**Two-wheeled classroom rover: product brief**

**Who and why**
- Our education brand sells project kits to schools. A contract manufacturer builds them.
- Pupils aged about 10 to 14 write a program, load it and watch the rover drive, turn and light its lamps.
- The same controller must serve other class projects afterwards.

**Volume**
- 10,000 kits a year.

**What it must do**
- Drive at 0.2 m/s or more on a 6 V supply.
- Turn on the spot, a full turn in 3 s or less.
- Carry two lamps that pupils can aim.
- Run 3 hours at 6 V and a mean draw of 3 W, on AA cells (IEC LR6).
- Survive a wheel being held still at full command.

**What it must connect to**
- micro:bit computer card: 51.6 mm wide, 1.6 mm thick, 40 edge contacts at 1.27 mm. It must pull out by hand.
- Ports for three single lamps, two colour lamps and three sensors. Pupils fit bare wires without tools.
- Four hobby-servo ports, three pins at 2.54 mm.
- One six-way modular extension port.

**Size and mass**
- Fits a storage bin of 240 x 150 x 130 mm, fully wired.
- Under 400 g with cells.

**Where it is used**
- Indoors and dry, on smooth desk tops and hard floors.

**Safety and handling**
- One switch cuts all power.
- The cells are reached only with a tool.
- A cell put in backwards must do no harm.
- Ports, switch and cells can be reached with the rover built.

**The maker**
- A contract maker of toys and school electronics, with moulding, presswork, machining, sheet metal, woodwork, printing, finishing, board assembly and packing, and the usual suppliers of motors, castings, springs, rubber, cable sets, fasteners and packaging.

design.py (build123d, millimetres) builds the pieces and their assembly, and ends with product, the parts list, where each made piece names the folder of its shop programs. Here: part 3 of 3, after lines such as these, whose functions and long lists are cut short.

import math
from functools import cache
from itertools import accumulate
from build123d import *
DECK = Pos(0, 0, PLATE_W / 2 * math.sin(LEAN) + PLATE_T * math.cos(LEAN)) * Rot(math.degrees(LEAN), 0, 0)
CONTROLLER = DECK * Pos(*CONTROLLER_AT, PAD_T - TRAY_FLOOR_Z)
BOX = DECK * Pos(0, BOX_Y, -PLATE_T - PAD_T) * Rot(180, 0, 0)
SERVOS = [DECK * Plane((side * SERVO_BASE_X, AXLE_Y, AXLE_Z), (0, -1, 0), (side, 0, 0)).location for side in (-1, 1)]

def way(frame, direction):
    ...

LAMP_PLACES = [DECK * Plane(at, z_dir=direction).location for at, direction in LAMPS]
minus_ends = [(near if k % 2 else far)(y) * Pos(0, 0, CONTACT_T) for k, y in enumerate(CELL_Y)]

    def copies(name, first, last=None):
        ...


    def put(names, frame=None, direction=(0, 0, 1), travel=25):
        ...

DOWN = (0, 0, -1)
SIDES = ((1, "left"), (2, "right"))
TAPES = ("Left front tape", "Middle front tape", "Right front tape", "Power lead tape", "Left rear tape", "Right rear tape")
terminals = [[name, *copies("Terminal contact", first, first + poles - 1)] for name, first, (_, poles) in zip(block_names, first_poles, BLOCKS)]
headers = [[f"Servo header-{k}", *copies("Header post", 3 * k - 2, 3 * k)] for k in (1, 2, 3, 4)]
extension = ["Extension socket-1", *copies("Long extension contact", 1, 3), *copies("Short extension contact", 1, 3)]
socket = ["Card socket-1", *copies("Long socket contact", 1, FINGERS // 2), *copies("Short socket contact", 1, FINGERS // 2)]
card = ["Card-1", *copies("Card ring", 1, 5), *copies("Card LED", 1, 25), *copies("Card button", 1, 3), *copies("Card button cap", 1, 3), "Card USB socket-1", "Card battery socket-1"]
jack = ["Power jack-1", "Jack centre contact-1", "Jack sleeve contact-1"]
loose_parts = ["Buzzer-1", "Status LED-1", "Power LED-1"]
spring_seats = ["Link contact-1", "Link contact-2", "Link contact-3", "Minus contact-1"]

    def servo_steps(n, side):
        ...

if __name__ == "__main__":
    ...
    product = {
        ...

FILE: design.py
        "order": [
            *[step for n, side in SIDES for step in servo_steps(n, side)],
            *[{"group": f"contact {k + 1}", "steps": [put(seat), put(f"Cell spring-{k + 1}", minus_ends[k], travel=10)]} for k, seat in enumerate(spring_seats)],
            {"group": "battery", "steps": [
                put("Battery box-1"), *[put(f"@contact {k}", BOX) for k in (1, 2, 3)],
                # The end contacts, the switch and the lead are soldered together on the bench and snap in as one harness
                put(["@contact 4", "Plus contact-1", "Switch-1", "Switch knob-1", "Box grommet-1"], BOX), put(copies("Cell", 1, 4), BOX),
                {"put": ["Battery lid-1"], "path": [way(BOX, (-1, 0, 0)) * 2, way(BOX, (0, 0, 1)) * 15]}, put("Lid screw-1", BOX)]},
            {"group": "board", "steps": [put("Controller board-1"), *[put(unit, CONTROLLER) for unit in (*terminals, *headers, extension, socket, jack, loose_parts)]]},
            {"group": "controller", "steps": [put("Tray-1"), put("@board", CONTROLLER), put(copies("Board screw", 1, 4), CONTROLLER), put(card, CONTROLLER, (1, 0, 0))]},
            *[{"group": f"lamp {n}", "steps": [put(f"Lamp-{n}"), put(f"Lamp sleeve-{n}", LAMP_PLACES[n - 1], DOWN, 10)]} for n in (1, 2)],
            put("Plate-1"), put([*copies("Servo pad", 1, 2), *copies("Wide pad", 1, 2)], DECK, DOWN), put(copies("Wide pad", 3, 4), DECK),
            put("@left servo", DECK, DOWN, 30), put("@right servo", DECK, DOWN, 30), put("@battery", DECK, DOWN, 30),
            put(["Power lead tape-1", "Left rear tape-1", "Right rear tape-1"], DECK), put("@controller", DECK, travel=30),
            put(copies("Servo plug", 1, 2), DECK), put("Power plug-1", DECK, (-1, 0, 0)),
            # The lamps' wires are clamped in their terminals before they are taped, and the lamps bent up over the tape last
            put([f"{name}-1" for name in TAPES[:3]], DECK, (0, -0.3, 1), 40), put("@lamp 1", DECK), put("@lamp 2", DECK),
            *[step for n, side in SIDES for step in (put(f"@{side} wheel", SERVOS[n - 1]), put(f"Wheel screw-{n}", SERVOS[n - 1]))],
        ],
        "show": [
            {"light": True, "seconds": 0.5},
            {"move": {"roll": 360}, "seconds": 2.6},
            {"move": {"roll": 0}, "seconds": 2.6},
        ],
        "spec": {"grams": 352, "volts": 6, "watts": 3, "run_hours": 3},  # the mass is an estimate: the sum of the kit's parts
    }
